**Petrol-engine pressure washer for the home**

**Who and why**
- Householders cleaning drives, fences and cars where no mains socket is near.
- One adult wheels it out, connects a garden hose, starts it and washes.

**Performance**
- At least 140 bar and 7 L/min at the nozzle.
- High or low pressure, and jet or fan, chosen at the lance without tools. Detergent drawn at low pressure.
- Trigger held with no more than 40 N at the middle of its blade, and lockable when shut.

**Safety and life**
- Pressure stays below 210 bar when the trigger is released with the engine running.
- Pump water stays below 70 °C in that state.
- Metal pressure parts do not yield at twice working pressure.
- 200 hours of pumping, outdoors and wet.
- The gun survives a 1 m drop onto concrete.

**Moving and storing**
- Dry mass up to 40 kg, width up to 500 mm.
- Grip between 900 and 1,100 mm above ground. It takes a 200 N push or pull.
- One adult can pull the washer up a kerb.
- Stored height up to 800 mm with gun and hose taken off.

**Must fit**
- Our shared engine: 4.5 kW at 3,450 rpm, 12.4 N·m, horizontal 19.05 mm keyed shaft.
- Engine face to SAE J609 flange A: four 5/16-24 screws on a 92.1 mm circle. Base holes 162 x 80 mm.
- Water supply: 3/4 in garden hose thread.
- Pressure hose: M22 x 1.5 couplings with a 14 mm spigot, at machine and gun.

**Business**
- 50,000 a year.
- Factory cost up to 170 dollars including the engine, for a shelf price near 350 dollars.
- Processes and suppliers are open.

## Design

**What the brief fixes**

At 3,450 rpm, 7 L/min means 2.0 cm³ per turn. I aim higher, at 159 bar and 8.3 L/min. That is 2.2 kW of water from a 4.5 kW engine, which leaves room for losses. Pressure pulses thousands of times a minute, so fatigue matters as much as strength.

**Turning shaft speed into short strokes**

1. *Drive the pump directly.* A crank-type pump run slowly through a gearbox would add gears, shafts and bearings, and the cost aim rules that out. A sloping cam on the engine shaft needs neither gears nor connecting rods.

2. *Use three pistons.* At the brief's limits, one piston with a 4.9 mm stroke would be 23 mm across. It would load the bearing with 5.8 kN each turn and deliver nothing for half of it. Three 15 mm pistons on a 50 mm circle overlap their deliveries. A 5.6° slope gives 50 × tan 5.6° = 4.9 mm of stroke. Swept flow is 3 × 176 mm² × 4.9 mm × 3,450 = 8.9 L/min, and 8.3 L/min allows 7% for leakage and valve lag.

3. *Keep thrust out of the engine.* Each piston pushes with 15.9 MPa × 176 mm² = 2.8 kN. A catalogue needle thrust bearing behind the cam passes this into the adapter. The load loop closes through adapter, housing and head, so the crankshaft carries torque and a small side load, but no thrust. A second needle bearing lets the hardened wobble plate tilt without spinning against the pistons.

**Keeping pulsing water out of cast aluminium**

4. *Split the pump by pressure.* An all-aluminium casting would be cheapest, but its pores would sit in the pulsing chambers. An all-brass pump would cost too much metal. So the chambers and six check valves sit in a hot-forged brass head. The die-cast A380 housing carries guides, inlet gallery and ports, and sees full pressure only in its upper cross bore and the short transfer and detergent holes that meet it.

5. *Size the ports by hoop stress.* A 19 mm seal bore in a 27 mm boss sees 15.9 × (13.5² + 9.5²)/(13.5² − 9.5²) = 47 MPa. Twice the pressure gives 94 MPa, against a yield near 160 MPa for A380.

6. *Separate oil and water.* Each piston has an oil seal and a water seal with a brass spacer between them. A hole in the spacer and a groove down the housing's face drain leakage outside before it reaches the oil.

**Letting go of the trigger**

7. *Unload instead of relieving.* A plain relief valve would hold full pressure, and turn over 2 kW into heat, for as long as the trigger is shut. Here a cone closes a 2.8 mm jet under a spring of about 26 N/mm compressed 4.4 mm. It lifts at 116 N / 6.16 mm² = 188 bar. Two 1.5 mm exits then dam water against the whole 12 mm piston, where 13 bar holds it fully open. Water circulates to the inlet, and a bought thermal valve dumps it at 62 °C.

8. *Leave out an adjuster.* This saves parts, and a setting operation on most pumps, at the price of spread in opening pressure. A spring 8% strong opens at 203 bar, or at 211 bar if the jet is also 0.05 mm small. Either passes the 200 bar rating of seals and check valves. So the springs are sorted by load, and water pressed in at each pump's outlet shows where its unloader opens. Outside 175 to 195 bar, the pump gets a weaker or stronger spring.

**A gun that a hand can hold open**

9. *Match seat and pin.* A 6 mm ball closes a 4 mm seat: 12.6 mm² × 15.9 MPa = 200 N, plus 16 N of spring. Once open, water pushes on the 3.97 mm pin instead, with nearly the same force. The pin sits 14 mm from the pivot and the hand 108 mm, so holding takes about 222 × 14/108 = 29 N. At full pull the trigger bears on the pin's lower edge, the lever grows to 16.6 mm and the force to about 34 N, plus seal friction. Eight degrees of pull lift the ball about 1.7 mm.

10. *Put both choices in the nozzle.* The slider moves 6 mm to change between the 1.1 mm orifice and a 4.2 mm soap orifice. The sleeve twists 40° to press two spring blades onto the jet. At low pressure, a venturi in the pump outlet draws detergent.

**A cart that stands tall and stores low**

11. *Bend the frame from one tube.* Two side frames with two cross tubes would add four welded ends. One 25.4 mm square tube, 1.6 mm thick, makes the uprights, rails and front bumper in six bends. A 200 N pull at the grip puts about 90 N·m into each side at the axle hole, the worst section: 90,000/980 mm³ = 92 MPa in S235 steel.

12. *Lock the handle by shape.* The handle must fold to meet the storage height. Clamp knobs at the hinges would each have to hold 200 N × 0.49 m / 2 = 49 N·m. A quarter-inch screw clamping with 2 kN holds about 8 N·m. Instead, a polypropylene cover slides down each handle leg and over the upright's end. Lift both and the handle folds back 155°.

13. *Use 210 mm pneumatic wheels.* Air tyres cushion gravel and kerb drops, and the wheels run on bronze bushes. Larger wheels would climb better but cost more and widen the footprint.

**How the pieces are made at 50,000 a year**

- Frame and handle: mandrel-bent tube, powder coated. Frame holes are drilled after bending, in a jig.
- Deck, brackets, retainers, fan blades: press tools, with folds where stiffness is needed.
- Rims: drawn sheet with generous radii.
- Rack and hooks: formed wire.
- Adapter and housing: die cast with draft and cored ports, impregnated, machined on faces, bores and threads.
- Head: hot forged with drafted sides, then drilled in straight lines.
- Cam: sintered with its keyway, then faced.
- Pistons and wobble plate: turned, hardened, ground.
- Caps, venturi, fittings, valve seats: turned from bar, with thread reliefs and seal lead-ins.
- Gun shells, trigger, latch, nozzle sleeve: moulded in PA6-GF30, with even walls and draft.
- Covers, caps, panel, collar: moulded in polypropylene.
- Axle, hubs, pipes, gun valve body: sawn from stock, then bored or threaded as needed.
- Feet: compression-moulded rubber. Springs: coiled wire.
- Bought: engine, tyres, bearings, bushes, seals, check valves, thermal valve, hoses, screws.

**Order of assembly**

1. Weld deck, hinge brackets, axle and wand hook to the frame; coat; fit plugs and feet.
2. Build the wheels, slide them on and press on the push nuts.
3. Fit valves, caps and water seals to the head.
4. Stack bearings, cam and wobble plate in the adapter.
5. Put oil seals, springs and pistons into the housing; screw on the adapter, then spacers and head.
6. Fit unloader, venturi, injector and connectors. Measure the opening pressure, and change the unloader's spring if it is outside 175 to 195 bar.
7. Bolt the pump to the engine, fill with oil, fit the vent, and set the engine on its rubber mounts.
8. Connect the small hoses; fit panel, rack and covers to the handle, then bolt the hinges.
9. Lay the gun's valve and trigger in one shell, close the other, add coupling and lance.

**Check against the brief**

- 140 bar and 7 L/min: 159 bar and 8.3 L/min calculated at the pump; to be tested at the nozzle. Pressure there isn't shown: venturi, 15 m hose and gun may take 19 bar at most. The 1.6 mm throat alone turns 24 bar into speed and regains only part. These losses have to be summed, and the throat or hose widened if they are too high.
- Pressure and spray choice at the lance: met, by slide and twist. Detergent suction: to be tested.
- Trigger 40 N: about 34 N at full pull, before seal friction; to be tested. Lock: met, by a latch that props the trigger against the grip.
- Below 210 bar when released: met for the opening pressure, 188 bar nominal and held to 195 bar at most by measuring every pump. The short peak as the gun snaps shut is to be tested.
- Below 70 °C: valve set at 62 °C; to be tested.
- Twice the pressure: 94 MPa at the pump's plain port bores, and near 120 MPa in the threaded end of the gun's brass spigot. Not met where the detergent and transfer holes meet the housing's upper cross bore: hoop, axial stress and pressure make about 3 × 51 − 10 + 32 = 175 MPa at their edges, above A380's 160 MPa. The same sum gives about 190 MPa where the head's gallery crosses its outlet valve bores, above the 140 MPa or so of forged brass. Both pieces need thicker walls there or a stronger alloy. All to be proof tested.
- 200 hours: to be tested. The housing's fatigue margin is small, above all in a porous casting, so first samples get an endurance run. Outdoors and wet: not shown. Most exposed steel is painted, plated or stainless, but the case, head, wheel and foot screws still need a coating specified. Brass can corrode the wet aluminium housing; the run must include standing wet, to settle whether its bores need a coating.
- 1 m drop: to be tested.
- 40 kg: met, 34 kg. 500 mm width: met, 445 mm.
- Grip height: met, 992 mm to the top of the handle.
- 200 N at the grip: tube met at 92 MPa, against a yield of 235 MPa; plastic covers to be tested.
- Kerb: not met. A kerb as high as the wheels' 105 mm radius cannot be rolled up; the user has to lift the machine over it. Before release the running gear must change so that one adult can pull the machine up common kerbs of 100 to 150 mm, shown by trial. Wheel size, axle height and the pull this takes at the grip have to be worked out. The model doesn't have this change yet: it still shows the 210 mm wheels.
- Stored height: met, about 690 mm.
- Engine, garden hose and M22 interfaces: met, with a 92.1 mm screw circle, 19.05 mm keyed bore, 162 x 80 mm base holes, 3/4 in hose thread and M22 x 1.5 for a 14 mm spigot.
- Cost: not costed; parts, labour and tooling have to be totalled against the 170 dollars. Direct drive, the aluminium housing, catalogue bearings, the single frame tube and the fixed unloader serve it.

design.py (build123d, millimetres) builds the pieces and their assembly, and ends with product, the parts list, where each made piece names the folder of its shop programs. Its other words: bodies: what moves as one, the first standing still; joins: how the copies of a body hold; joints: a tree, each at 0 in the pose drawn; stops: copies that meet at the end of a range; followers: pushed along until they touch; springs: their two ends; order: each copy with the way it comes from, and how far; show: about six seconds of the product at work; bends: pressed aside as the other moves; yearly: how many are made in a year; spec: the ratings, loads, sizes and flows of such a product. Part 1 of 3:

FILE: design.py
"""Petrol-engine pressure washer, 159 bar and 8.3 L/min: cart, axial cam pump, gun and adjustable nozzle."""
from math import atan2, cos, degrees, radians, sin, sqrt, tan

from build123d import *


# Turned outlines are steps up Z: (diameter, length), ((from, to), length) for a cone, (diameter, length, pitch) for a thread.
# Holes are listed under the face they open on: (name, mouths, steps); a step is (diameter, depth), with a pitch or a finish, or a cone.
REAM, BORE, FLAT = "ream", "bore", "flat"
WAYS = {"+X": (1, 0, 0), "-X": (-1, 0, 0), "+Y": (0, 1, 0), "-Y": (0, -1, 0), "+Z": (0, 0, 1), "-Z": (0, 0, -1)}
SIDES, FOOT_UP = (-1, 1), (Align.CENTER, Align.CENTER, Align.MIN)
M2, M4, M6, M8, M10, M12, M18, M20 = (2, 0.4), (4, 0.7), (6, 1), (8, 1.25), (10, 1), (12, 1.5), (18, 1.5), (20, 1.5)
M22, SPIGOT_D = (22, 1.5), 14  # M22-14 pressure coupling
NPT_EIGHTH, R_EIGHTH, R_QUARTER, R_THREE_EIGHTHS = (10.29, 0.941, 8.7), (9.73, 0.907, 8.6), (13.16, 1.337, 11.8), (16.66, 1.337, 15)  # with tap drill; R goes in Rp ports
UNC_QUARTER, UNF_FIVE_SIXTEENTHS = (6.35, 1.27), (7.94, 1.058)
M6_HEAD = (10, 6, 5)  # ISO 4762: diameter, height, key
GROOVE, RELIEF, SQUEEZED, LEAD_IN = 2.65, 3.15, 1.6, 1  # groove for a 2 mm cord, thread relief, the cord under a face, flare of a bore


def thread(size, length):
    return size[0], length, size[1]


def tapped(size, depth, drilled_to):
    core = size[2] if len(size) == 3 else size[0] - size[1]
    return [thread(size, depth), (round(core, 1) if core < 13 else round(core * 2) / 2, drilled_to)]


def cone(mouth, throat, start=0):
    """A 60 degree step of a hole."""
    return (mouth, throat), start + (mouth - throat) / 2 / tan(radians(30))


def seal_bore(d, start, depth, finish=REAM):
    """A bore with the lead-in that spares its seal."""
    return [cone(d + LEAD_IN, d, start), (d, depth, finish)]


def diameters(step):
    return step[0] if isinstance(step[0], tuple) else step[:1] * 2


def polar(radius, angle):
    return radius * cos(radians(angle)), radius * sin(radians(angle))


def length(steps):
    return sum(step[1] for step in steps)


def flipped(steps):
    return [(d[::-1] if isinstance(d, tuple) else d, *rest) for d, *rest in steps[::-1]]


def ends(outline, bottom=(), top=()):
    """Holes along the axis of a turned piece."""
    return {way: [("bore", [(0, 0, z)], steps)] for way, z, steps in (("-Z", 0, bottom), ("+Z", length(outline), top)) if steps}


def at(place, x=0, y=0, z=0):
    return (place * Pos(x, y, z)).position


def way(place, x=0, y=0, z=0):
    return at(place, x, y, z) - at(place)


def facing(point, direction):
    return Plane(point, z_dir=WAYS[direction] if isinstance(direction, str) else direction).location


# ---- Cart
TUBE, TUBE_WALL, TUBE_CORNER, FRAME_Y = 25.4, 1.6, 3, 120.65
INSIDE_Y, OUTSIDE_Y = FRAME_Y - TUBE / 2, FRAME_Y + TUBE / 2
FRAME_BEND, HANDLE_BEND, RAKE, RAIL, LEAN = 76.2, 63.5, 22, 18, 11
GROUND_GAP, BUMPER_Z, AXLE_X, AXLE_D, AXLE_L, WHEEL_R, WHEEL_Y = 16, 422, 192, 15.875, 436, 105, 201
HINGE = Location((325, 0, 495), (0, LEAN, 0))  # on the pivot, Z up the handle
UPRIGHT_X, UPRIGHT_TOP, HANDLE_TOP, HANDLE_END, PIVOT_HOLE = -50.8, 88, 492, -14, 6.6
TOE = Vector(0, 0, GROUND_GAP + TUBE / 2 + FRAME_BEND) - way(Rot(0, -(90 + RAKE + RAIL) / 2, 0), FRAME_BEND / cos(radians(90 - RAKE + RAIL) / 2))
HEEL = Axis(TOE, way(Rot(0, -RAIL, 0), 1)).intersect(Axis(at(HINGE, UPRIGHT_X), way(HINGE, z=1)))
FRAME_SIDE = [at(HINGE, UPRIGHT_X, 0, UPRIGHT_TOP), HEEL, TOE, TOE + Vector(-tan(radians(RAKE)), 0, 1) * (BUMPER_Z - TOE.Z)]
FRAME_PATH = [p + (0, side * FRAME_Y, 0) for side in SIDES for p in FRAME_SIDE[::-side]]
FRAME_HOLES = {"-Z": [("foot screws", [(0, side * FRAME_Y, GROUND_GAP) for side in SIDES], [(9, TUBE + 2)])],
               **{face: [("axle", [(AXLE_X, side * OUTSIDE_Y, WHEEL_R)], [(16, TUBE + 2)])] for face, side in zip(("-Y", "+Y"), SIDES)}}
HANDLE_PATH = [(0, side * FRAME_Y, z) for side in SIDES for z in (HANDLE_END, HANDLE_TOP)[::-side]]
PANEL_Z, PANEL_H, PANEL_T, PANEL_W, PEG_D, PEG_HOLE, PEG_L, PEG_PITCH = 273, 120, 14, 2 * INSIDE_Y - 0.6, 4.5, 5.2, 4, 70
RACK_Z, BAR_Z, WIRE, BAIL_WIRE, BAIL_HOLE, WIRE_BEND, HOOK_Y, HOOK_H = 378, 317, 5, 4, 4.8, 8, 176, 46
HANDLE_HOLES = {face: [("pivot", [(0, side * INSIDE_Y, 0)], [(PIVOT_HOLE, TUBE + 2)]),
                       ("panel pegs", [(0, side * INSIDE_Y, PANEL_Z + (k * PEG_PITCH + PEG_HOLE - PEG_D) / 2) for k in SIDES], [(PEG_HOLE, 4)]),
                       ("rack", [(0, side * INSIDE_Y, RACK_Z + (BAIL_HOLE - BAIL_WIRE) / 2)], [(BAIL_HOLE, 4)])] for face, side in zip(("+Y", "-Y"), SIDES)}
SHEET, WALL = 2.66, 2.5  # 12 gauge steel; moulded walls
DECK_X, DECK_Z, DECK_L, DECK_W, DECK_LIP, DECK_RELIEF = 39, 300, 410, 2 * INSIDE_Y, 16, 7
MOUNTS = [(x, y) for x in (-5, 75) for y in (-71, 91)]  # 162 x 80 small-engine base
GROMMET_AT, GROMMET_HOLE = (171, -76), 12.7
DECK_HOLES = [*((x, y, 9) for x, y in MOUNTS), (*GROMMET_AT, GROMMET_HOLE), (220, -82, 8)]
STRAP_LOW, STRAP_HIGH, EAR_R, JOGGLE, JOGGLE_X, JOGGLE_ANGLE, SQUARE_HOLE = -22, 10, 13, 2, -37, 20, 7.1
EAR = [(-28, STRAP_LOW), (EAR_R, -EAR_R + 2, EAR_R - 1), (EAR_R, EAR_R + 1, EAR_R - 1), (-28, STRAP_HIGH)]
COVER_L, COVER_W, COVER_H, COVER_PLAY, COVER_RIB, BUTTRESS_Y = 100, 38, 50, 0.4, 1.8, 7
COVER_TOP = UPRIGHT_TOP + 2 * WALL
COVER_LIFT = PANEL_Z - PANEL_H / 2 - COVER_TOP
PLUG_DEPTH, END_CAP_TOP, END_CAP_WALL, END_CAP_SOCKET, END_CAP_HOLE = 14, 12.5, 1.5, TUBE + 0.6, 7
FOOT_D, FOOT_H, FOOT_RECESS, FOOT_WASHER = 52, 17, 12, (8.6, 25.4, 3.4)  # recess and washer
BAR_X = (TUBE + WIRE) / 2
BAR = at(HINGE, BAR_X, 0, BAR_Z)
BAR_PATH = [(0, side * HOOK_Y, z) for side in SIDES for z in (HOOK_H, 0)[::-side]]
CROSSING = (WIRE + BAIL_WIRE) / 2
BAIL_DROP, BAIL_Y, BAIL_BELOW, BAIL_TIP = sqrt(BAR_X ** 2 + (RACK_Z - BAR_Z) ** 2 - CROSSING ** 2), 98, 20, 6.5
BAIL = HINGE * Pos(0, 0, RACK_Z) * Rot(0, -degrees(atan2(BAR_X, RACK_Z - BAR_Z) + atan2(CROSSING, BAIL_DROP)), 0)
BAIL_PATH = [(0, side * y, z) for side in SIDES for y, z in ((INSIDE_Y + BAIL_TIP, 0), (BAIL_Y, 0), (BAIL_Y, -BAIL_DROP - BAIL_BELOW))[::-side]]
RACK_HOOK_PATH = [(WIRE, 0, 5), (WIRE, 0, -55), (45, 0, -55), (45, 0, -35)]
RACK_HOOK = BAIL * Pos(-CROSSING, 0, -BAIL_DROP) * Rot(0, -degrees(atan2(BAIL_WIRE, BAIL_BELOW)), 0)
WAND_HOOK_PATH = [(0, -INSIDE_Y, 0), (0, -HOOK_Y, 0), (0, -HOOK_Y, 40)]

# ---- Wheel: Z outward from where the rims meet
RIM_T, RIM_D, RIM_LIP, RIM_BEND, OUTER_DISH, INNER_DISH = 2.28, 101.6, 120, 6, 16, 38  # 2.50-4 tyre
RIM_BOLTS, RIM_HOLE, STEM_ANGLE, STEM_Z, STEM_D = [polar(25.4, 90 * k) for k in range(4)], 6.6, 210, 8, 8.5  # rim hole for a Schrader valve, ISO 4570 thread 8V1
HUB_D, HUB_WALL, HUB_FROM, HUB_TO, HUB_HOLE = 25.4, 1.7, -64, 3, 25.8
BUSH_SEAT, BUSH_L, BUSH_D, BUSH_FLANGE = 22.225, 12.7, 28.6, 3.2  # 5/8 x 7/8 x 1/2 in flanged sleeve bearing
HUB_HOLES = {"+Z": [("bush seats", [(0, 0, HUB_TO)], [(BUSH_SEAT, HUB_TO - HUB_FROM + 2, REAM)])]}
STEM_PLACE = facing((*polar(RIM_D / 2, STEM_ANGLE), STEM_Z), (*polar(-1, STEM_ANGLE), 0))
TYRE_MID, TYRE_W, TREAD, TREAD_BLOCKS = -12, 66, 2.5, 36

# ---- Pump: Z along the crankshaft from the engine's face, Y up, inlet toward -X
MOUNT_D, MOUNT_H, MOUNT_STUDS, BASE_T, SHAFT_Z, ENGINE_FACE = 30, 15, (15, 37), 25, 408, 95
ENGINE, PUMP = Pos(0, 0, SHAFT_Z), Pos(ENGINE_FACE, 0, SHAFT_Z) * Plane.YZ.location
SHAFT_D, KEY, KEY_TOP, PILOT_D, PILOT_L = 19.05, 4.76, 11.7, 41.28, 3  # SAE J609 flange A with a 3/4 in keyed shaft
ENGINE_BOLTS = [polar(92.1 / 2, 45 + 90 * k) for k in range(4)]  # SAE J609 flange A
FLANGE, THRUST_Z, JOINT_Z, GUIDE_Z, SPRING_Z, PORT_Z, FLOOR_Z, HEAD_Z, VALVE_Z = 7, 20, 56, 60, 74, 84, 93, 98, 116
CAST_STOCK, FORGE_STOCK, WAIST_DRAFT, CUP_D, REGISTER_D, REGISTER_L = 0.5, 1, 1.3, 95, 86, 7.5
REGISTER_LEAD_IN = cone(REGISTER_D + LEAD_IN, REGISTER_D)  # takes the case O-ring in
FACE_GROOVE, CASE_GROOVE = (PILOT_D, 48.4, 2.1), (82.8, JOINT_Z + 2)  # inside, outside, depth; root, place
LUG_R, LUG_ANGLES, LUG_D = 53, (30, 150, 270), 12
LUGS = [polar(LUG_R, angle) for angle in LUG_ANGLES]
RACE_ID, RACE_OD, RACE_T, CAGE_T, PLATE_ID, PLATE_T = 45, 65, 1, 3, 36, 6  # AXK 4565 cage and AS 4565 washers
SLOPE, CAM_Z, CAM_D, CAM_HUB, CAM_FROM = 5.6, 36, 64, 32, 12
CAM_BACK, CAM_PILOT = THRUST_Z + 2 * RACE_T + CAGE_T, (RACE_ID - 0.1, 3.5)
SWASH, CAM_NOSE = Location((0, 0, CAM_Z), (SLOPE, 0, 0)), [CAM_PILOT, (PLATE_ID - 0.1, 5.5)]
PISTON_D, PISTON_CIRCLE, CROWN_R, RETAINER_D, RETAINER_T, RETAINER_MOUTH = 15, 25, 40, 25, 1.21, 11.1
RETAINER_WINDOWS = [[(*polar(r, side * angle), 0.8) for r, angle in ((4.6, 95), (10.2, 95), (10.4, 117), (10.4, 138), (10.2, 160), (4.6, 155))] for side in SIDES]
PISTONS = [polar(PISTON_CIRCLE, angle) for angle in LUG_ANGLES]
PISTON = [(PISTON_D - 0.03, 3.5), (12, 1.3), (PISTON_D - 0.03, 58.7), ((PISTON_D - 0.03, 14), 1.5)]
THROW = PISTON_CIRCLE * tan(radians(SLOPE))
PISTON_MID = CAM_Z + (RACE_T + CAGE_T + PLATE_T + CROWN_R) / cos(radians(SLOPE)) - CROWN_R
PISTON_Z = [PISTON_MID + y * tan(radians(SLOPE)) for x, y in PISTONS]
SEAL_D, SEAL_T, SPACER_SEAT = 22, 5, (26, 3, BORE)
SPACER = [(SPACER_SEAT[0] - 0.05, 2.8), (SEAL_D - 0.05, 3.2)]  # its flange passes the water seal's thrust to the housing
SPACER_HOLES = ends(SPACER, top=[(15.08, 7)])
SPACER_PORTS = {"+X": [("weep", [(SPACER[1][0] / 2, 0, 3.7)], [(1.5, 4.5)])]}  # lets out what seeps past the water seal
WEEP_W, WEEP_DEPTH, WEEP_END, WEEPS = 3, 1.5, -50, [(-18, 2), (0, -36), (18, 2)]  # grooves from the spacers down the housing's face
INLET_Y, GALLERY_Y, TOP_Y, INLET_X, DRAIN_X, PORT_X, BYPASS_X, INJECTOR_X, TRANSFER_X, PLUG_X = -6, 46, 70, -84, 58, 76, -57, 50, 15, -72
INLET_VALVES, OUTLET_VALVES = [(-30, -10), (0, -2), (30, -10)], (-30, 0, 30)
VALVE_D, VALVE_L, VALVE_FLOOR, FEED_D, TOWER_D = 14.5, 18, 30, 6.5, 27
VALVE_NOSE = ((9.2, VALVE_D - 0.1), 2.6)  # the cone wedges its O-ring against both the wall of the pocket and the face under it
HEAD_SCREWS, HEAD_GRIP = [(side * x, y) for side in SIDES for x, y in ((44, 19), (32, -34))], 22
HEAD_OUTLINES = [[(41, -43, 9), (54, 28, 9)], [(12, -39, 8), (20, -22, 6), (42, -20, 9), (42, 0, 8), (35, 9, 6), (35, 34, 4)]]  # halves of plate and pad
VENT_AT = (-15, 42, 24)
CAP_PORT = [*seal_bore(19, 0, 3.2), *tapped(M18, 13, 16)]
CAP_STUB = [thread(M18, 7.5), (16, RELIEF)]
VALVE_CAP, VALVE_CAP_KEY = [(11, 11.35), *CAP_STUB, (25, 3.5), ((25, 21), 2), (21, 2.5)], (8, 6)
VALVE_CAP_HOLES = ends(VALVE_CAP, top=[(8.1, 7.5)])
UNLOADER_FLOOR, UNLOADER_LIFT, UNLOADER_JET = 36, 1.2, 2.8
UNLOADER_CAP, UNLOADER_CAP_KEY = [thread(M20, 7.5), (18, RELIEF), (26, 6)], (10, 5)
UNLOADER_CAP_HOLES = ends(UNLOADER_CAP, [(12, 5.5, FLAT)], [(10.1, 6)])
UNLOADER_SEAT = [(16, 25.15), (12.9, 2.5), (10, 3.2)]
UNLOADER_SEAT_HOLES = ends(UNLOADER_SEAT, [(12, 22, REAM)], [(UNLOADER_JET, 10)])
# The cone lifts at 188 bar; the exits then dam enough pressure on the whole piston to hold it open until the gun draws water again.
UNLOADER_SEAT_PORTS = {face: [("exit", [(side * 8, 0, 19.5)], [(1.5, 3)]), ("vent", [(side * 8, 0, 6)], [(4, 4)])] for face, side in zip(("-X", "+X"), SIDES)}
UNLOADER_PISTON = [(6.5, 16.6), (11.96, 5), (6, 3.3), ((6, 1), 2.5)]
VENTURI, THROAT = [(12.9, 4), (10, GROOVE), (12.9, 5), (10, 5), (12.9, 3), (10, GROOVE), (12.9, 6.8)], 1.6
VENTURI_HOLES = ends(VENTURI, [cone(8, THROAT), (THROAT, 12.4)], [(5, 3), (3, 8), (2.2, 17)])
VENTURI_PORTS = {"+X": [("suction", [(5, 0, 12.9)], [(1.5, 4.5)])]}  # right behind the throat, before the jet regains pressure
VENTURI_FLOOR, COUPLING = 40, [(20, RELIEF), thread(M22, 12)]
OUTLET_NIPPLE, NIPPLE_FLATS = [*CAP_STUB, (29, 7), *COUPLING], 25.4
OUTLET_NIPPLE_HOLES = ends(OUTLET_NIPPLE, [(6, 22)], seal_bore(SPIGOT_D, 0, 12))
BARB, BARB_FLATS, BARB_BALL = [thread(NPT_EIGHTH, 6), (8.6, 2), (14.4, 5), (5.6, 5), (6.4, 2), (5.6, 2.5), (6.4, 1), ((6.4, 5), 3.5)], 12.7, 5
BARB_HOLES, INJECTOR_FLOOR = ends(BARB, [(6.2, 5, FLAT)], [(3, 23)]), 13
ADAPTER_SEATS = [(78, FLANGE, FLANGE + RELIEF), (CUP_D + 0.4, JOINT_Z - FLANGE - RELIEF, JOINT_Z - FLANGE)]  # behind the lugs: diameter, from, to
ADAPTER_FRONT = [(PILOT_D / 2 - 0.55, -PILOT_L), (PILOT_D / 2 - 0.05, 0.5 - PILOT_L), (PILOT_D / 2 - 0.05, 0), (56, 0)]
ADAPTER_REAR = [(REGISTER_D / 2 - 0.53, JOINT_Z + REGISTER_L), (REGISTER_D / 2 - 0.03, JOINT_Z + REGISTER_L - 1), (REGISTER_D / 2 - 0.03, JOINT_Z), (62, JOINT_Z)]
ADAPTER_HOLES = {"-Z": [("engine screws", [(x, y, 0) for x, y in ENGINE_BOLTS], [(8.7, FLANGE + 1)])],
                 "+Z": [("case screws", [(x, y, JOINT_Z) for x, y in LUGS], [(6.6, FLANGE + 1)])],
                 "+Y": [("vent", [VENT_AT], [*tapped(NPT_EIGHTH, 7, 9), (4, 15)])]}
HOUSING_HOLES = {
    "-Z": [("case screws", [(x, y, JOINT_Z) for x, y in LUGS], tapped(M6, 20, 22))],
    "+Z": [("piston guides", [(x, y, HEAD_Z) for x, y in PISTONS], [SPACER_SEAT, *seal_bore(SEAL_D, SPACER_SEAT[1], 8, BORE), (PISTON_D, HEAD_Z - GUIDE_Z + 1, REAM)]),
           ("feeds", [(x, y, HEAD_Z) for x, y in INLET_VALVES], [(FEED_D, HEAD_Z - PORT_Z - 1)]),
           ("transfer", [(TRANSFER_X, GALLERY_Y, HEAD_Z)], [(5, HEAD_Z - PORT_Z)]),
           ("head screws", [(x, y, HEAD_Z) for x, y in HEAD_SCREWS], tapped(M6, 15, 17))],
    "-X": [("inlet", [(INLET_X, INLET_Y, PORT_Z)], [*tapped(R_THREE_EIGHTHS, 12, 15), (12, 116)]),
           ("unloader", [(-PORT_X, GALLERY_Y, PORT_Z)], [*seal_bore(21, 0, 3.2), *tapped(M20, 13, UNLOADER_FLOOR), *seal_bore(13, UNLOADER_FLOOR, 42), (8, PORT_X + 1)])],
    "+X": [("outlet", [(PORT_X, GALLERY_Y, PORT_Z)], [*CAP_PORT, *seal_bore(13, CAP_PORT[-1][1], VENTURI_FLOOR), (8, PORT_X + 1)]),
           ("drain", [(DRAIN_X, INLET_Y, PORT_Z)], tapped(R_THREE_EIGHTHS, 12, 15))],
    "+Y": [("bypass", [(BYPASS_X, TOP_Y, PORT_Z)], [*tapped(R_QUARTER, 10, 13), (8, TOP_Y - GALLERY_Y)]),
           ("injector", [(INJECTOR_X, TOP_Y, PORT_Z)], [*tapped(NPT_EIGHTH, 8, 10), (5, INJECTOR_FLOOR), (2.5, 19)])]}
HOUSING_GALLERY = {"+Y": [("bypass", [(BYPASS_X, GALLERY_Y - 8, PORT_Z)], [(6.2, GALLERY_Y - 8 - INLET_Y)])]}
POCKETS = [(22, 5, -3, 42), *((w, h, side * x, y) for side in SIDES for w, h, x, y in ((13, 10, 14, -7.5), (9, 4, 35.5, -0.5), (4.5, 10, 41, -10)))]  # size and place, in the face
HOUSING_CORES = {"case screws": [(4.9, 26)], "piston guides": [(25.4, 3.2), (21.4, 4.8), (14.5, HEAD_Z + CAST_STOCK - PORT_Z - 8)], "feeds": [(6.3, 8)], "transfer": [(4.8, 8)],
                 "head screws": [(4.8, 14)], "inlet": [(14.7, 14), (11.6, 58)], "unloader": [(18.2, 35), (12, 6), (7.6, 34)],
                 "outlet": [(16, 15), (12.4, 24), (7.6, 35)], "drain": [(14.7, 14), (11.6, 54)], "bypass": [(11.3, 11)], "injector": [(8.4, 9)]}
HEAD_HOLES = {
    "+Y": [("outlet valves", [(x, TOP_Y, VALVE_Z) for x in OUTLET_VALVES], [*CAP_PORT, (VALVE_D, TOP_Y - VALVE_FLOOR, FLAT)])],
    "-Z": [("chambers", [(x, y, HEAD_Z) for x, y in PISTONS], [*seal_bore(SEAL_D, 0, 8.2, BORE), (17, 20, FLAT)]),
           ("inlet valves", [(x, y, HEAD_Z) for x, y in INLET_VALVES], [(VALVE_D, VALVE_L, BORE)]),
           ("transfer", [(TRANSFER_X, GALLERY_Y, HEAD_Z)], [(10.2, SQUEEZED), (5, VALVE_Z - HEAD_Z)]),
           ("head screws", [(x, y, HEAD_Z) for x, y in HEAD_SCREWS], [(6.6, HEAD_GRIP + 1)])],
    "-X": [("plug", [(PLUG_X, GALLERY_Y, VALVE_Z)], tapped(R_EIGHTH, 10, OUTLET_VALVES[0] - PLUG_X))]}
HEAD_GALLERIES = {"+Y": [("riser", [(x, VALVE_FLOOR, VALVE_Z)], [(FEED_D, VALVE_FLOOR - y)]) for x, y in zip(OUTLET_VALVES, (-8, -21, -8))],
                  "-X": [("gallery", [(OUTLET_VALVES[0], GALLERY_Y, VALVE_Z)], [(8, 2 * OUTLET_VALVES[-1])])]}

# ---- Gun: X rearward along the barrel from the collar, Y up
GUN_Y, GUN_TILT, GUN_SEAT, BARREL_R, PIPE_D, PIPE_WALL, PIPE_IN, PIPE_THREAD = -153, 42.5, 329, 16, 13.5, 3.6, 8.5, 13

GUN = Pos(BAR.X, GUN_Y, BAR.Z) * Rot(0, -GUN_TILT, 0) * Plane.XZ.location * Pos(-GUN_SEAT, BARREL_R + WIRE / 2)
WAND_HOOK = Axis(at(GUN, 0, -(PIPE_D + WIRE) / 2, GUN_Y), way(GUN, 1)).intersect(Axis(TOE + way(Rot(0, -RAKE, 0), BAR_X), way(Rot(0, -RAKE, 0), z=1)))

BARREL = [(-15, 15.5), (10, 15.5), (120, 18.5), (215, BARREL_R), (345, BARREL_R), (375, 8)]  # place, radius
STOCK = [(331.5, 14, 10), (375, 40, 70), (425, 38, 45), (456, 8, 14), (456, -30, 14), (443, -44, 12), (447, -115, 200), (445, -176, 10),
         (455, -186, 9), (448, -202, 9), (415.3, -202, 9), (415.3, -160, 100), (411, -54, 6), (346, -54, 9), (331.5, -34, 10)]
GUARD = [(349, -40, 4), (341, -125, 200), (352, -202, 30), (430, -200, 4), (430, -40, 4)]
GUARD_WINDOW = [(364, -30, 1), (352, -125, 190), (361, -190, 20), (440, -188, 1), (440, -30, 1)]
STOCK_HALF, STOCK_EDGE, GUARD_HALF, GUARD_EDGE = 15, 8, 9, 3.5
GUN_SCREWS, SCREW_SEAT = [(445.5, 0, 1), (358, -35, 1), (441, -189, -1)], 5  # place and side of the head
TRIGGER_AT, TRIGGER_T, TRIGGER_WALL, TRIGGER_PULL, TRIGGER_PIN, FREE_PLAY = (380, -14), 12, 3.5, 8, (4, 20), 0.5
TRIGGER = [(-6.5, 6, 6), (-7.5, -46, 10), (-1, -57, 10), (-1, -159, 8), (-7, -165, 3), (0, -171, 3), (13, -162, 8), (13, -53, 12), (6.5, -42, 10), (6.5, 6, 6)]
LATCH_AT, LATCH_L, LATCH_W, LATCH_T, RIVET_D, LATCH_WASHER = (6.7, -140), 27.5, 8, 4, 3, (3.2, 7, 0.5)
BLOCK_X, BLOCK_L, BLOCK_TOP, BLOCK_H, BLOCK_W, BALL_Y, FEED_X, SEAT_X, RISER_X = 393, 46, 9.5, 57.15, 19.05, -28, 32, 21.5, 18
BLOCK = GUN * Pos(BLOCK_X, 0)
PIPE_PORT, RISER_PLUG = tapped(R_QUARTER, 10.6, 13), (6, 6.5)
BLOCK_HOLES = {"-X": [("outlet", [(0, 0, 0)], [*PIPE_PORT, (5, 19)]), ("gland", [(0, BALL_Y, 0)], [*tapped(M10, 6.5, 8), (6.4, 10), (4.1, 14)])],
               "+X": [("valve", [(BLOCK_L, BALL_Y, 0)], [*seal_bore(13, 0, 3.2), *tapped(M12, 11, 19), (10, BLOCK_L - SEAT_X, REAM), (7, 33, FLAT)])],
               "-Y": [("inlet", [(FEED_X, BLOCK_TOP - BLOCK_H, 0)], [*PIPE_PORT, (5, 18)])],
               "+Y": [("riser", [(RISER_X, BLOCK_TOP, 0)], [RISER_PLUG, (5, BLOCK_TOP - BALL_Y - 2)])]}
GUN_SEAT_RING, GUN_BALL, SEAT_BORE = [((9.3, 10.05), 1), (10.05, 4)], 6, 4
GUN_SEAT_HOLES = ends(GUN_SEAT_RING, top=[(SEAT_BORE, 6, REAM)])
BALL_X = SEAT_X + length(GUN_SEAT_RING) + sqrt(GUN_BALL ** 2 - SEAT_BORE ** 2) / 2
PIN_X = TRIGGER_AT[0] + TRIGGER[-1][0] - BLOCK_X
PUSH_PIN = [(3.97, 21), (2.2, BALL_X - GUN_BALL / 2 - FREE_PLAY - PIN_X - 21)]
GLAND, GLAND_FLATS = [(8.6, 2.8), thread(M10, 3.5), (8.6, 1.6), (14.4, 3)], 12.7
GLAND_HOLES = ends(GLAND, [(4.1, 12)])
GUN_CAP, GUN_CAP_FLATS = [thread(M12, 5.5), (10, RELIEF), (18, 4)], 15.875
GUN_CAP_HOLES = ends(GUN_CAP, [(6.5, 7, FLAT)])
NIPPLE = [(22, 9), (29, 7), *COUPLING]
NIPPLE_HOLES = ends(NIPPLE, [*PIPE_PORT, (6, 20)], seal_bore(SPIGOT_D, 0, 12))
COUPLING_X, NOZZLE_X, GRIP_END = -43, -418, -205
SPIGOT, SPIGOT_KEY = [(17.3, 16), (20.3, 5), (SPIGOT_D - 0.05, 4.5), (11, GROOVE), (SPIGOT_D - 0.05, 2.85)], (6, 9)
SPIGOT_HOLES = ends(SPIGOT, PIPE_PORT, [(6.1, 19)])
SPIGOT_X = COUPLING_X + length(SPIGOT[:2])
NUT = [(28, 19)]
NUT_HOLES = ends(NUT, top=[*tapped(M22, 13.5, 16), (17.5, 20)])
COLLAR, COLLAR_FLUTES = [(35, 20), (40, -8), (36, -35)], 9  # front, crown and rear: diameter, place on the nut
BARREL_PIPE_L = BLOCK_X - SPIGOT_X + 2 * PIPE_IN
INLET_PIPE_L = BLOCK_TOP - BLOCK_H - GRIP_END + 2 * PIPE_IN
WAND_L = COUPLING_X - length(NIPPLE) - NOZZLE_X + 2 * PIPE_IN

# ---- Nozzle: Z forward from its rear end, X to the far side
NOZZLE = GUN * Plane((NOZZLE_X, 0, 0), (0, 0, -1), (-1, 0, 0)).location
SPOOL_D, NOZZLE_SLIDE, NOZZLE_TWIST, STOP_Z, STOP_PIN, SLOT_FLOOR, STEM_FLATS = 14, 6, 40, 19, (3, 10), 4.3, 19.05
INSERT, INSERT_KEY, ORIFICE, SOAP_ORIFICE = [((2.8, 3), 2), ((3, M4[0]), 0.5), thread(M4, 5)], (2, 2.5), 1.1, 4.2  # the insert comes out through the soap orifice
INSERT_HOLES = ends(INSERT, [cone(2, ORIFICE), (ORIFICE, 4)], [(2.05, 4)])
STEM = [(21.8, 16), (SPOOL_D - 0.05, 12), (11, GROOVE), (SPOOL_D - 0.05, 1.85), (10, 8), (SPOOL_D - 0.05, 1.5), (11, GROOVE), (SPOOL_D - 0.05, 1.35)]
STEM_HOLES = ends(STEM, [*PIPE_PORT, (5, 36.5)], [*tapped(M4, 6.2, length(INSERT)), (2, 10)])
STEM_PORTS = {"+X": [("bypass", [(5, 0, 34.5)], [(3, 11)])]}
SLIDER, SLIDER_Z, SLIDER_RECESS = [(23.5, 9), (21.2, GROOVE), (23.5, 22.35)], STEM[0][1], (17, 17, 25)  # recess: diameter, from, to
SLIDER_HOLES = ends(SLIDER, [(15.5, 5), *seal_bore(SPOOL_D, 5, 31.5)], [(SOAP_ORIFICE, 3.5)])
RECESS_LEAD_IN = cone(SPOOL_D + LEAD_IN, SPOOL_D, SLIDER_RECESS[2])
BLADE_Z, BLADE_SCREWS = SLIDER_Z + length(SLIDER), (-9.4, 9.4)
SLIDER_PORTS = {"+X": [("stop pin", [(SLIDER[0][0] / 2, 0, STOP_Z - SLIDER_Z)], [(STOP_PIN[0], 6)])],
                "+Z": [("blade screws", [(x, 0, length(SLIDER)) for x in BLADE_SCREWS], tapped(M2, 4.5, 6))]}
BLADE_T, BLADE_W, BLADE_L, BLADE_Y, BLADE_BEND, BLADE_ANGLE, BLADE_BASE = 0.3, 4, 23, 5.5, 1.8, 98, (22.6, 5.6)
BLADE_HOLES = [(0, SOAP_ORIFICE), *((x, 2.3) for x in BLADE_SCREWS)]
SLEEVE_BORE, SLEEVE_D, MOUTH_D, GUARD_D, GUARD_Z, SLEEVE_L = 23.9, 29, 21, 58, 61, 74
CAM_WEB_Z, CAM_WEB = 69, (2.5, 4.8)  # the oval that closes the blades on the jet: place, half axes
GRIP_RINGS = [(35 - 0.8 * k, 23.5 + 6 * k) for k in range(6)]  # diameter, place

# ---- Springs: wire, outside, active coils, free length, fitted length
PISTON_SPRINGS = [(2, 24.6, 4, 44, SPRING_Z - z - PISTON[0][1] - RETAINER_T) for z in PISTON_Z]
UNLOADER_SPRING = (1.8, 10.8, 5, 22.2, UNLOADER_PISTON[0][1] + UNLOADER_LIFT)
INJECTOR_BALL_Y = TOP_Y - BARB[0][1] + 5 - sqrt(BARB_BALL ** 2 - 3 ** 2) / 2
INJECTOR_SPRING = (0.3, 3.8, 10, 9.4, INJECTOR_BALL_Y - sqrt(BARB_BALL ** 2 - 3.2 ** 2) / 2 - (TOP_Y - INJECTOR_FLOOR))
GUN_SPRING_X = BALL_X + sqrt(GUN_BALL ** 2 - 4.2 ** 2) / 2
GUN_SPRING = (0.9, 6, 7, 16, BLOCK_L - length(GUN_CAP[:2]) + 7 - GUN_SPRING_X)

# ---- Travels and ratings
FOLD, UNHOOK, GUN_LIFT, PIN_TRAVEL, INJECTOR_LIFT, COUPLING_TURNS = (-15.5, 155), HOOK_H + 2, 250, 2.2, 1.5, 8
PRESSURE, RPM, TORQUE = 159, 3450, 12.4  # bar, 1/min, N m

# ---- Hoses
SMALL_HOSE, SMALL_BORE, HOSE_D, COIL_R, COIL_Y, STRAP_T = 8.5, 5.6, 11, 124, 156.5, 1
COIL = Pos(BAR.X, COIL_Y, BAR.Z + WIRE / 2 + STRAP_T + HOSE_D / 2 - COIL_R)
DRAIN_AT, SUCTION_AT = at(PUMP, BYPASS_X - 9, TOP_Y + 24, PORT_Z), at(PUMP, INJECTOR_X, TOP_Y + 8, PORT_Z)
DRAIN_PATH = [DRAIN_AT, DRAIN_AT - (0, 32, 0), (199, -119, 489), (186, -129, 455), (152, -104, 394), (*GROMMET_AT, 340), (*GROMMET_AT, 268), (186, -84, 232), (186, -84, 184)]
DRAIN_CLAMP = Vector(DRAIN_PATH[-1]) + (0, 0, 29)
SUCTION_SLACK = [(150, 72, 565), (122, 88, 520), (122, 92, 314), (226, 104, 314), (226, 92, 468)]  # enough to reach a bottle on the ground
SUCTION_PATH = [SUCTION_AT, SUCTION_AT + (0, 0, 40), *SUCTION_SLACK, (226, 56, 502), (234, 24, 508), (258, -12, 494), (288, -48, 502), (302, -56, 548), (312, -40, 594),
                (294, -12, 608), (267, -12, 592), (272, -46, 583), (296, -72, 610), (297, -68, 640), (294, -60, 664)]
FILTER_WAY = (Vector(SUCTION_PATH[-1]) - SUCTION_PATH[-2]).normalized()


# ---- Features
def sketch(corners):
    """A polygon of corners (x, y) or (x, y, radius)."""
    with BuildSketch() as s:
        Polygon(*[c[:2] for c in corners], align=None)
        for x, y, radius in (c for c in corners if len(c) == 3):
            fillet(s.vertices().sort_by_distance((x, y, 0))[0], radius)
    return s.face() if s.face().normal_at().Z > 0 else -s.face()


def slab(outline, start, end, on=Plane.XY, draft=0, edge=0, inset=0):
    """An outline extruded from start to end, narrowing by the draft, its far edge rounded."""
    base = sketch(outline) if isinstance(outline, list) else outline.face()
    base = Face(base.outer_wire().offset_2d(-inset)) if inset else base
    along = on.z_dir * (1 if end > start else -1)
    with BuildPart() as p:
        extrude(on.offset(start) * base, abs(end - start), dir=along)
        if draft:
            walls = [f for f in p.faces() if abs(f.normal_at().dot(along)) < 0.5]
            add(p.solid().draft(walls, Plane(on.offset(start).origin, z_dir=along), draft), mode=Mode.REPLACE)
        if edge:
            fillet(p.faces().sort_by(Axis((0, 0, 0), along))[-1].edges(), edge)
    return p.part


def oblong(width, height, radius=0, x=0, y=0):
    return [(x + i * width / 2, y + j * height / 2, radius)[:3 if radius else 2] for i, j in ((-1, -1), (1, -1), (1, 1), (-1, 1))]


def cut(shape):
    add(shape, mode=Mode.SUBTRACT)


def spun(corners, angle=360):
    """A half section (radius, z) revolved about Z."""
    return Solid.revolve(Plane.XZ * sketch(corners), angle, Axis.Z)


def rod(d, start, end, draft=0):
    """A round bar along Z that narrows from start to end by the draft."""
    return spun([(0, start), (d / 2, start), (d / 2 - abs(end - start) * tan(radians(draft)), end), (0, end)])


def ring(bore, outside, start, end):
    return spun([(bore / 2, start), (outside / 2, start), (outside / 2, end), (bore / 2, end)])


def hexagon(flats, start, end):
    return slab([polar(flats / sqrt(3), 60 * k) for k in range(6)], start, end)


def profile(steps, edge=0.4):
    """The points (radius, z) of a turned outline; every shoulder that faces an end is chamfered."""
    radii = [[d / 2 for d in diameters(step)] for step in steps]
    points, z = [], 0
    for k, ((r0, r1), step) in enumerate(zip(radii, steps)):
        c, top = (0.7 * step[2] if len(step) == 3 else edge) * (r0 == r1), z + step[1]
        points += [(r0 - c, z), (r0, z + c)] if c and r0 - c > max([0, *sum(radii[:k], [])]) else [(r0, z)]
        points += [(r1, top - c), (r1 - c, top)] if c and r1 - c > max([0, *sum(radii[k + 1:], [])]) else [(r1, top)]
        z = top
    return [p for p, before in zip(points, [None, *points]) if p != before]


def turned(steps):
    return spun([(0, 0), *profile(steps), (0, length(steps))])


def drill(holes, point=140):
    """Cuts a table of holes; a last step without a finish ends in the drill's point."""
    for face, group in holes.items():
        for name, mouths, steps in group:
            wall = [(d / 2, -z) for step, before in zip(steps, [(0, 0), *steps]) for d, z in zip(diameters(step), (before[1], step[1]))]
            tip = wall[-1][1] - wall[-1][0] / tan(radians(point / 2)) * (len(steps[-1]) == 2)
            cut([facing(mouth, face) * spun([(0, 0), *dict.fromkeys(wall), (0, tip)]) for mouth in mouths])


def bent(path, radius, section, across=(0, 1, 0)):
    """A section swept along straights and bends."""
    with BuildPart() as p:
        with BuildLine() as line:
            FilletPolyline(*path, radius=radius)
        start = Vector(path[0])
        sweep(Plane(start, across, Vector(path[1]) - start) * section, line.wire())
    return p.part


def wire(path, d):
    return bent(path, WIRE_BEND, Face(Wire.make_circle(d / 2)), (1, 0, 0))


def square_tube(path, radius):
    inside = TUBE - 2 * TUBE_WALL
    return bent(path, radius, (sketch(oblong(TUBE, TUBE, TUBE_CORNER)) - sketch(oblong(inside, inside, TUBE_CORNER - TUBE_WALL))).face())


# ---- Cart
def make_frame_tube():
    with BuildPart() as p:
        add(square_tube(FRAME_PATH, FRAME_BEND))
        drill(FRAME_HOLES)
    return p.part


def make_handle():
    with BuildPart() as p:
        add(square_tube(HANDLE_PATH, HANDLE_BEND))
        drill(HANDLE_HOLES)
    return p.part


def make_deck():
    with BuildPart() as p:
        for span, run, on in ((DECK_W, DECK_L, Plane.YZ), (DECK_L, DECK_W, Plane.XZ)):
            half = [(span / 2, 0, 2 * SHEET), (span / 2, -DECK_LIP), (span / 2 - SHEET, -DECK_LIP), (span / 2 - SHEET, -SHEET, SHEET)]
            add(slab(half + [(-c[0], *c[1:]) for c in half[::-1]], DECK_RELIEF - run / 2, run / 2 - DECK_RELIEF, on))
        cut([Pos(x - DECK_X, y) * rod(d, -SHEET, 0) for x, y, d in DECK_HOLES])
    return p.part


def make_hinge_bracket():
    y, front = (TUBE + SHEET) / 2, UPRIGHT_X - (TUBE + SHEET) / 2
    arm = [(EAR_R + 1, y + JOGGLE), (JOGGLE_X + JOGGLE / tan(radians(JOGGLE_ANGLE)), y + JOGGLE), (JOGGLE_X, y), (front, y)]
    with BuildPart() as p:
        add(bent([(u, side * v, 0) for side in SIDES for u, v in arm[::-side]], 1.5 * SHEET, sketch(oblong(SHEET, 60))))
        add(slab([(front - 5, STRAP_LOW), *EAR, (front - 5, STRAP_HIGH)], -TUBE, TUBE, Plane.XZ), mode=Mode.INTERSECT)
        cut(slab(oblong(SQUARE_HOLE, SQUARE_HOLE, 0.6), -TUBE, TUBE, Plane.XZ))  # 1/4 in carriage bolt
    return p.part


def make_axle():
    with BuildPart() as p:
        Cylinder(AXLE_D / 2, AXLE_L)
    return p.part


def make_wand_hook():
    return wire(WAND_HOOK_PATH, WIRE)


def make_rack_bar():
    return wire(BAR_PATH, WIRE)


def make_rack_bail():
    return wire(BAIL_PATH, BAIL_WIRE)


def make_rack_hook():
    return wire(RACK_HOOK_PATH, WIRE)


def make_locking_cover():
    socket, tubes = TUBE + 2 * COVER_PLAY, [side * UPRIGHT_X / 2 for side in SIDES]
    with BuildPart() as p:
        add(slab(oblong(COVER_L, COVER_W, 3), -COVER_H, 0, draft=0.75, edge=1))
        add(slab(oblong(COVER_L + 2.5, COVER_W + 2.5, 3), -COVER_H, 3 - COVER_H, draft=1))
        beads = [(i * (COVER_L / 2 - 0.4), j * (COVER_W / 2 - 0.4)) for i in (-1, 0, 1) for j in (-1, 0, 1) if i or j]
        add([Pos(x, y) * rod(5, -COVER_H, 0, 0.75) for x, y in beads])
        room = slab(oblong(COVER_L - 2 * WALL, COVER_W - 2 * WALL, 1.5), -COVER_H, -WALL, draft=0.75)
        ribs = [oblong(COVER_RIB, COVER_W, 0, x + side * (socket + COVER_RIB) / 2) for x in tubes for side in SIDES]
        ribs += [oblong(COVER_RIB, 8, 0, x, side * (socket / 2 + 4)) for x in tubes for side in SIDES]
        ribs += [oblong(-UPRIGHT_X - socket - 0.4, COVER_RIB, 0, k * UPRIGHT_X, side * BUTTRESS_Y) for k in (-1, 0, 1) for side in SIDES]
        cut(room - [slab(rib, -WALL, 4 - COVER_H, draft=0.55) for rib in ribs])
        cut(slab(oblong(socket, socket, TUBE_CORNER, tubes[0]), -WALL, 0))
    return p.part


def make_handle_cap():
    socket = oblong(END_CAP_SOCKET, END_CAP_SOCKET, TUBE_CORNER)
    with BuildPart() as p:
        add(slab(socket, END_CAP_TOP, HANDLE_END - END_CAP_WALL, draft=0.6, edge=1.5, inset=-END_CAP_WALL))
        cut(slab(socket, END_CAP_TOP, HANDLE_END, draft=0.6))
        cut(Rot(90, 0, 0) * rod(END_CAP_HOLE, -TUBE, TUBE))
    return p.part


def make_panel():
    with BuildPart() as p:
        face = oblong(PANEL_W, PANEL_H, 3)
        add([slab(face, 0, WALL, draft=1, edge=1), slab(face, 0, WALL - PANEL_T, draft=1)])
        add([facing((side * (PANEL_W / 2 - 2), k * PEG_PITCH / 2, 0), (side, 0, 0)) * spun([(0, 0), (PEG_D / 2, 0), (PEG_D / 2, PEG_L + 1), (0, PEG_L + 2)])
             for side in SIDES for k in SIDES])
        cut(slab(face, WALL - PANEL_T, 0, draft=1, edge=0.5, inset=WALL - 0.3))
    return p.part


def make_foot():
    with BuildPart() as p:
        add(spun([(14, 0), (FOOT_D / 2 - 0.5, 0, 2), (FOOT_D / 2, FOOT_H), (4.2, FOOT_H), (4.2, FOOT_RECESS), (13.5, FOOT_RECESS, 0.6)]))
    return p.part


# ---- Wheel
def rim_face(dish, out):
    """One face of a rim from hub to lip: out is 0 on the tyre's side and the sheet's thickness on the other."""
    return [(0, out), (RIM_D / 2 - out, out, RIM_BEND - out), (RIM_D / 2 - out, dish + out, RIM_BEND - RIM_T + out), (RIM_LIP / 2, dish + out)]


def rim(dish):
    with BuildPart() as p:
        add(spun(rim_face(dish, 0) + rim_face(dish, RIM_T)[::-1]))
        Hole(HUB_HOLE / 2)
        with Locations(*RIM_BOLTS):
            Hole(RIM_HOLE / 2)
    return p.part


def make_outer_rim():
    with BuildPart() as p:
        add(rim(OUTER_DISH))
        cut(STEM_PLACE * rod(STEM_D, -4, 4))
    return p.part


def make_inner_rim():
    return rim(INNER_DISH)


def make_hub():
    with BuildPart() as p:
        add(rod(HUB_D, HUB_FROM, HUB_TO))
        drill(HUB_HOLES)
    return p.part

# ---- Pump
def adapter_waist(side):
    """The room of one slide between the flanges, with its draft."""
    low, high = FLANGE - 0.2, JOINT_Z - FLANGE + 0.2
    return slab([(0, low + WAIST_DRAFT), (side * 90, low), (side * 90, high), (0, high - WAIST_DRAFT)], -90, 90, Plane.YZ)

def adapter_casting():
    stock, top, front, rear = CAST_STOCK, JOINT_Z + REGISTER_L + CAST_STOCK, FLANGE + WAIST_DRAFT, JOINT_Z - FLANGE - WAIST_DRAFT
    with BuildPart() as p:
        add(slab(oblong(68, 68, 4), front, -stock, draft=2))
        add([Pos(x, y) * rod(17, front, -stock, 2) for x, y in ENGINE_BOLTS])
        add([Rot(0, 0, angle) * slab([(41, -14), (LUG_R + 15, 0, LUG_D / 2), (41, 14)], rear, JOINT_Z + stock, draft=2) for angle in LUG_ANGLES])
        cut([adapter_waist(side) for side in SIDES])
        add(spun([(0, -PILOT_L - stock), (PILOT_D / 2 + 0.4, -PILOT_L - stock), (PILOT_D / 2 + 0.6, -stock, 0.6), (28, -stock), (28, 11, 2), (37.5, 18, 4), (39.2, 42.5, 2),
                  (42.4, 45, 1.5), (42.6, rear - 0.4, 1), (CUP_D / 2, rear), (CUP_D / 2 - 0.3, JOINT_Z + stock), (REGISTER_D / 2 + 0.7, JOINT_Z + stock, 0.6), (REGISTER_D / 2 + 0.4, top), (0, top)]))
        add(facing(VENT_AT, "+Y") * rod(19, -20, 0, 2))
        cut(facing(VENT_AT, "+Y") * rod(8.4, 0, -8.5, 3))
        cut(spun([(0, -5), (17.8, -5), (17, 6), (22.5, 6, 1.5), (23.2, THRUST_Z + stock), (RACE_OD / 2 - 0.4, THRUST_Z + stock, 0.6), (RACE_OD / 2 - 0.3, THRUST_Z + 2),
                  (33.7, THRUST_Z + 3), (35.2, 44.5, 1.5), (38.6, 47.5, 1.5), (39.3, top), (0, top)]))
    return p.part


def make_adapter():
    with BuildPart() as p:
        add(adapter_casting())
        for face, beyond in ((ADAPTER_FRONT, -10), (ADAPTER_REAR, 70)):
            cut(spun([(0, face[0][1]), *face, (face[-1][0], beyond), (0, beyond)]))
        cut([ring(d, 130, start, end) for d, start, end in ADAPTER_SEATS])
        cut(rod(RACE_OD + 0.2, THRUST_Z, THRUST_Z + 4))
        cut(ring(CASE_GROOVE[0], CUP_D, CASE_GROOVE[1], CASE_GROOVE[1] + GROOVE))
        cut(ring(*FACE_GROOVE[:2], 0, FACE_GROOVE[2]))
        drill(ADAPTER_HOLES)
    return p.part


def gallery_rib(d, y, start, end):
    """A round passage wall along X that is carried up to the housing's face."""
    return slab([(y - d / 2, PORT_Z - d / 2, d / 2 - 0.5), (y + d / 2, PORT_Z - d / 2, d / 2 - 0.5), (y + d / 2 + 0.8, HEAD_Z), (y - d / 2 - 0.8, HEAD_Z)], start, end, Plane.YZ)


def core_pin(mouth, face, steps):
    """A pin of the die: tapered steps (diameter, length) from a face inward."""
    return facing(mouth, face) * Rot(180, 0, 0) * turned([((d, d - 0.3 * sqrt(run)), run) for d, run in steps])


def housing_cores(face):
    """The pins that core the holes of one face."""
    stock = Vector(WAYS[face]) * CAST_STOCK * ("Z" in face)
    return [core_pin(stock + mouth, face, HOUSING_CORES[name]) for name, mouths, steps in HOUSING_HOLES[face] for mouth in mouths]


def housing_casting():
    """Parted on the plane through its ports."""
    low, high, tower = JOINT_Z - CAST_STOCK, HEAD_Z + CAST_STOCK, [(TOWER_D, 36), ((TOWER_D, 16.5), 9)]
    with BuildPart() as p:
        add([rod(CUP_D + 1, PORT_Z, low, 1), rod(CUP_D + 1, PORT_Z, high, 1.5)])
        for end in (low, PORT_Z + 2):
            add([Rot(0, 0, angle) * slab(oblong(22, LUG_D + 1, LUG_D / 2, LUG_R - 4.5), PORT_Z, end, draft=1) for angle in LUG_ANGLES])
        for end in (high, PORT_Z - 6):
            add([Pos(x, y) * rod(13, PORT_Z, end, 1.5) for x, y in HEAD_SCREWS])
        add(Pos(TRANSFER_X, GALLERY_Y) * rod(15.5, PORT_Z, high, 1.5))
        add(facing((-PORT_X, GALLERY_Y, PORT_Z), "+X") * turned([*tower, (16.5, 2 * (PORT_X - length(tower))), *flipped(tower)]))
        add([facing((INLET_X, INLET_Y, PORT_Z), "+X") * rod(TOWER_D, 0, 42), facing((DRAIN_X, INLET_Y, PORT_Z), "-X") * rod(TOWER_D, 0, 16)])
        add(facing((BYPASS_X, TOP_Y, PORT_Z), "-Y") * turned([(21, 20), (9.8, TOP_Y - INLET_Y - 20)]))
        add(facing((INJECTOR_X, TOP_Y, PORT_Z), "-Y") * rod(17, 0, 20))
        guides = [Pos(x, y) * spun([(0, GUIDE_Z), (9.4, GUIDE_Z), (9.9, SPRING_Z), (13, SPRING_Z), (13.7, HEAD_Z), (0, HEAD_Z)]) for x, y in PISTONS]
        cut(rod(REGISTER_D - 0.5, low, FLOOR_Z, 1.5) - guides - gallery_rib(18, INLET_Y, -50, 50) - gallery_rib(17.5, GALLERY_Y, -50, 50))
        cut([core_pin((x, y, GUIDE_Z), "-Z", [(14.5, PORT_Z - GUIDE_Z)]) for x, y in PISTONS])
        cut([slab(oblong(w, h, 1.8, x, y), high, FLOOR_Z + 1, draft=4) for w, h, x, y in POCKETS])
        cut([slab(oblong(WEEP_W, y - WEEP_END, 0, x, (y + WEEP_END) / 2), high, HEAD_Z - WEEP_DEPTH, draft=8) for x, y in WEEPS])
        cut([core for face in HOUSING_HOLES for core in housing_cores(face)])
    return p.part


def make_piston_housing():
    with BuildPart() as p:
        add(housing_casting())
        add(slab(oblong(200, 200), JOINT_Z, HEAD_Z), mode=Mode.INTERSECT)
        cut(ring(REGISTER_D - 5, REGISTER_D, JOINT_Z, JOINT_Z + REGISTER_L + 0.5))
        cut(rod(REGISTER_D + LEAD_IN, JOINT_Z, JOINT_Z + REGISTER_LEAD_IN[1] + 1, 30))
        drill(HOUSING_HOLES)
        drill(HOUSING_GALLERY)
    return p.part


def head_forging():
    """Parted on the plane through its valves."""
    plate, pad = ([*half, *((-x, y, r) for x, y, r in half[::-1])] for half in HEAD_OUTLINES)
    top, end, lean = TOP_Y + FORGE_STOCK, PLUG_X - FORGE_STOCK, 1.2
    with BuildPart() as p:
        add([slab(plate, VALVE_Z, face, draft=3.5) for face in (HEAD_Z - FORGE_STOCK, HEAD_Z + HEAD_GRIP)])
        add(slab(pad, VALVE_Z, VALVE_Z + 9, draft=5, edge=2))
        add(slab(oblong(20, 36, 9, TRANSFER_X, GALLERY_Y - 8), VALVE_Z, HEAD_Z - FORGE_STOCK, draft=3.5))
        towers = slab(oblong(2 * OUTLET_VALVES[-1] + TOWER_D + 1, TOWER_D, TOWER_D / 2 - 0.05, 0, VALVE_Z), -20, -80, Plane.XZ)
        add(towers & slab([(top, 100), (top + lean, VALVE_Z), (top, 132), (25 + lean, 132), (25, VALVE_Z), (25, 100)], -50, 50, Plane.YZ))
        boss = facing((end - lean, GALLERY_Y, VALVE_Z), "+X") * rod(20, 0, 42)
        add(boss & slab([(end, 104), (end - lean, VALVE_Z), (end, 128), (0, 128), (0, 104)], 0, -TOP_Y, Plane.XZ))
    return p.part


def make_pump_head():
    with BuildPart() as p:
        add(head_forging())
        add(slab([(PLUG_X, -60), (60, -60), (60, TOP_Y), (PLUG_X, TOP_Y)], HEAD_Z, 140), mode=Mode.INTERSECT)
        drill(HEAD_HOLES)
        drill(HEAD_GALLERIES, 118)
    return p.part


def cam_bore(d):
    return rod(d, 0, 60) + slab(oblong(KEY_TOP, KEY + 0.08, 0, KEY_TOP / 2), 0, 60)


def make_cam():
    with BuildPart() as p:
        add([rod(CAM_HUB, CAM_FROM, CAM_BACK), rod(CAM_PILOT[0], CAM_BACK - CAM_PILOT[1], CAM_BACK), rod(CAM_D, CAM_BACK, 50)])
        split(bisect_by=Plane(SWASH), keep=Keep.BOTTOM)
        add(SWASH * Pos(0, 0, -1) * turned([(CAM_PILOT[0], 1), *CAM_NOSE]))
        cut(cam_bore(SHAFT_D))
    return p.part


def make_wobble_plate():
    with BuildPart() as p:
        add(turned([(RACE_OD, PLATE_T)]))
        Hole(PLATE_ID / 2)
    return p.part


def make_piston():
    with BuildPart() as p:
        add(turned(PISTON))
        cut(rod(20, -1, 2) - Pos(0, 0, CROWN_R) * Solid.make_sphere(CROWN_R))
    return p.part


def make_spring_retainer():
    with BuildPart() as p:
        with BuildSketch():
            Circle(RETAINER_D / 2)
            Circle(PISTON[1][0] / 2, mode=Mode.SUBTRACT)
            Rectangle(RETAINER_D, RETAINER_MOUTH, align=(Align.MIN, Align.CENTER), mode=Mode.SUBTRACT)
            cut([sketch(window) for window in RETAINER_WINDOWS])
        extrude(amount=RETAINER_T)
    return p.part


def fitting(outline, *holes, flats=0, key=None):
    """A turned piece with its holes, and its spanner flats or the socket (across flats, depth) in its top."""
    top = length(outline)
    with BuildPart() as p:
        add(turned(outline))
        if flats:
            add(hexagon(flats, 0, top), mode=Mode.INTERSECT)
        for table in holes:
            drill(table)
        if key:
            cut(hexagon(key[0], top - key[1], top))
    return p.part


def make_pilot_spacer():
    return fitting(SPACER, SPACER_HOLES, SPACER_PORTS)


def make_valve_cap():
    return fitting(VALVE_CAP, VALVE_CAP_HOLES, key=VALVE_CAP_KEY)


def make_unloader_cap():
    return fitting(UNLOADER_CAP, UNLOADER_CAP_HOLES, key=UNLOADER_CAP_KEY)


def make_unloader_seat():
    return fitting(UNLOADER_SEAT, UNLOADER_SEAT_HOLES, UNLOADER_SEAT_PORTS)


def make_unloader_piston():
    return fitting(UNLOADER_PISTON)


def make_venturi():
    return fitting(VENTURI, VENTURI_HOLES, VENTURI_PORTS)


def make_outlet_nipple():
    return fitting(OUTLET_NIPPLE, OUTLET_NIPPLE_HOLES, flats=NIPPLE_FLATS)


def make_injector_barb():
    return fitting(BARB, BARB_HOLES, flats=BARB_FLATS)


def make_spring(wire_d, outside, coils, free, fitted):
    with BuildPart() as p:
        add(ring(outside - 2 * wire_d, outside, 0, fitted))
    return p.part
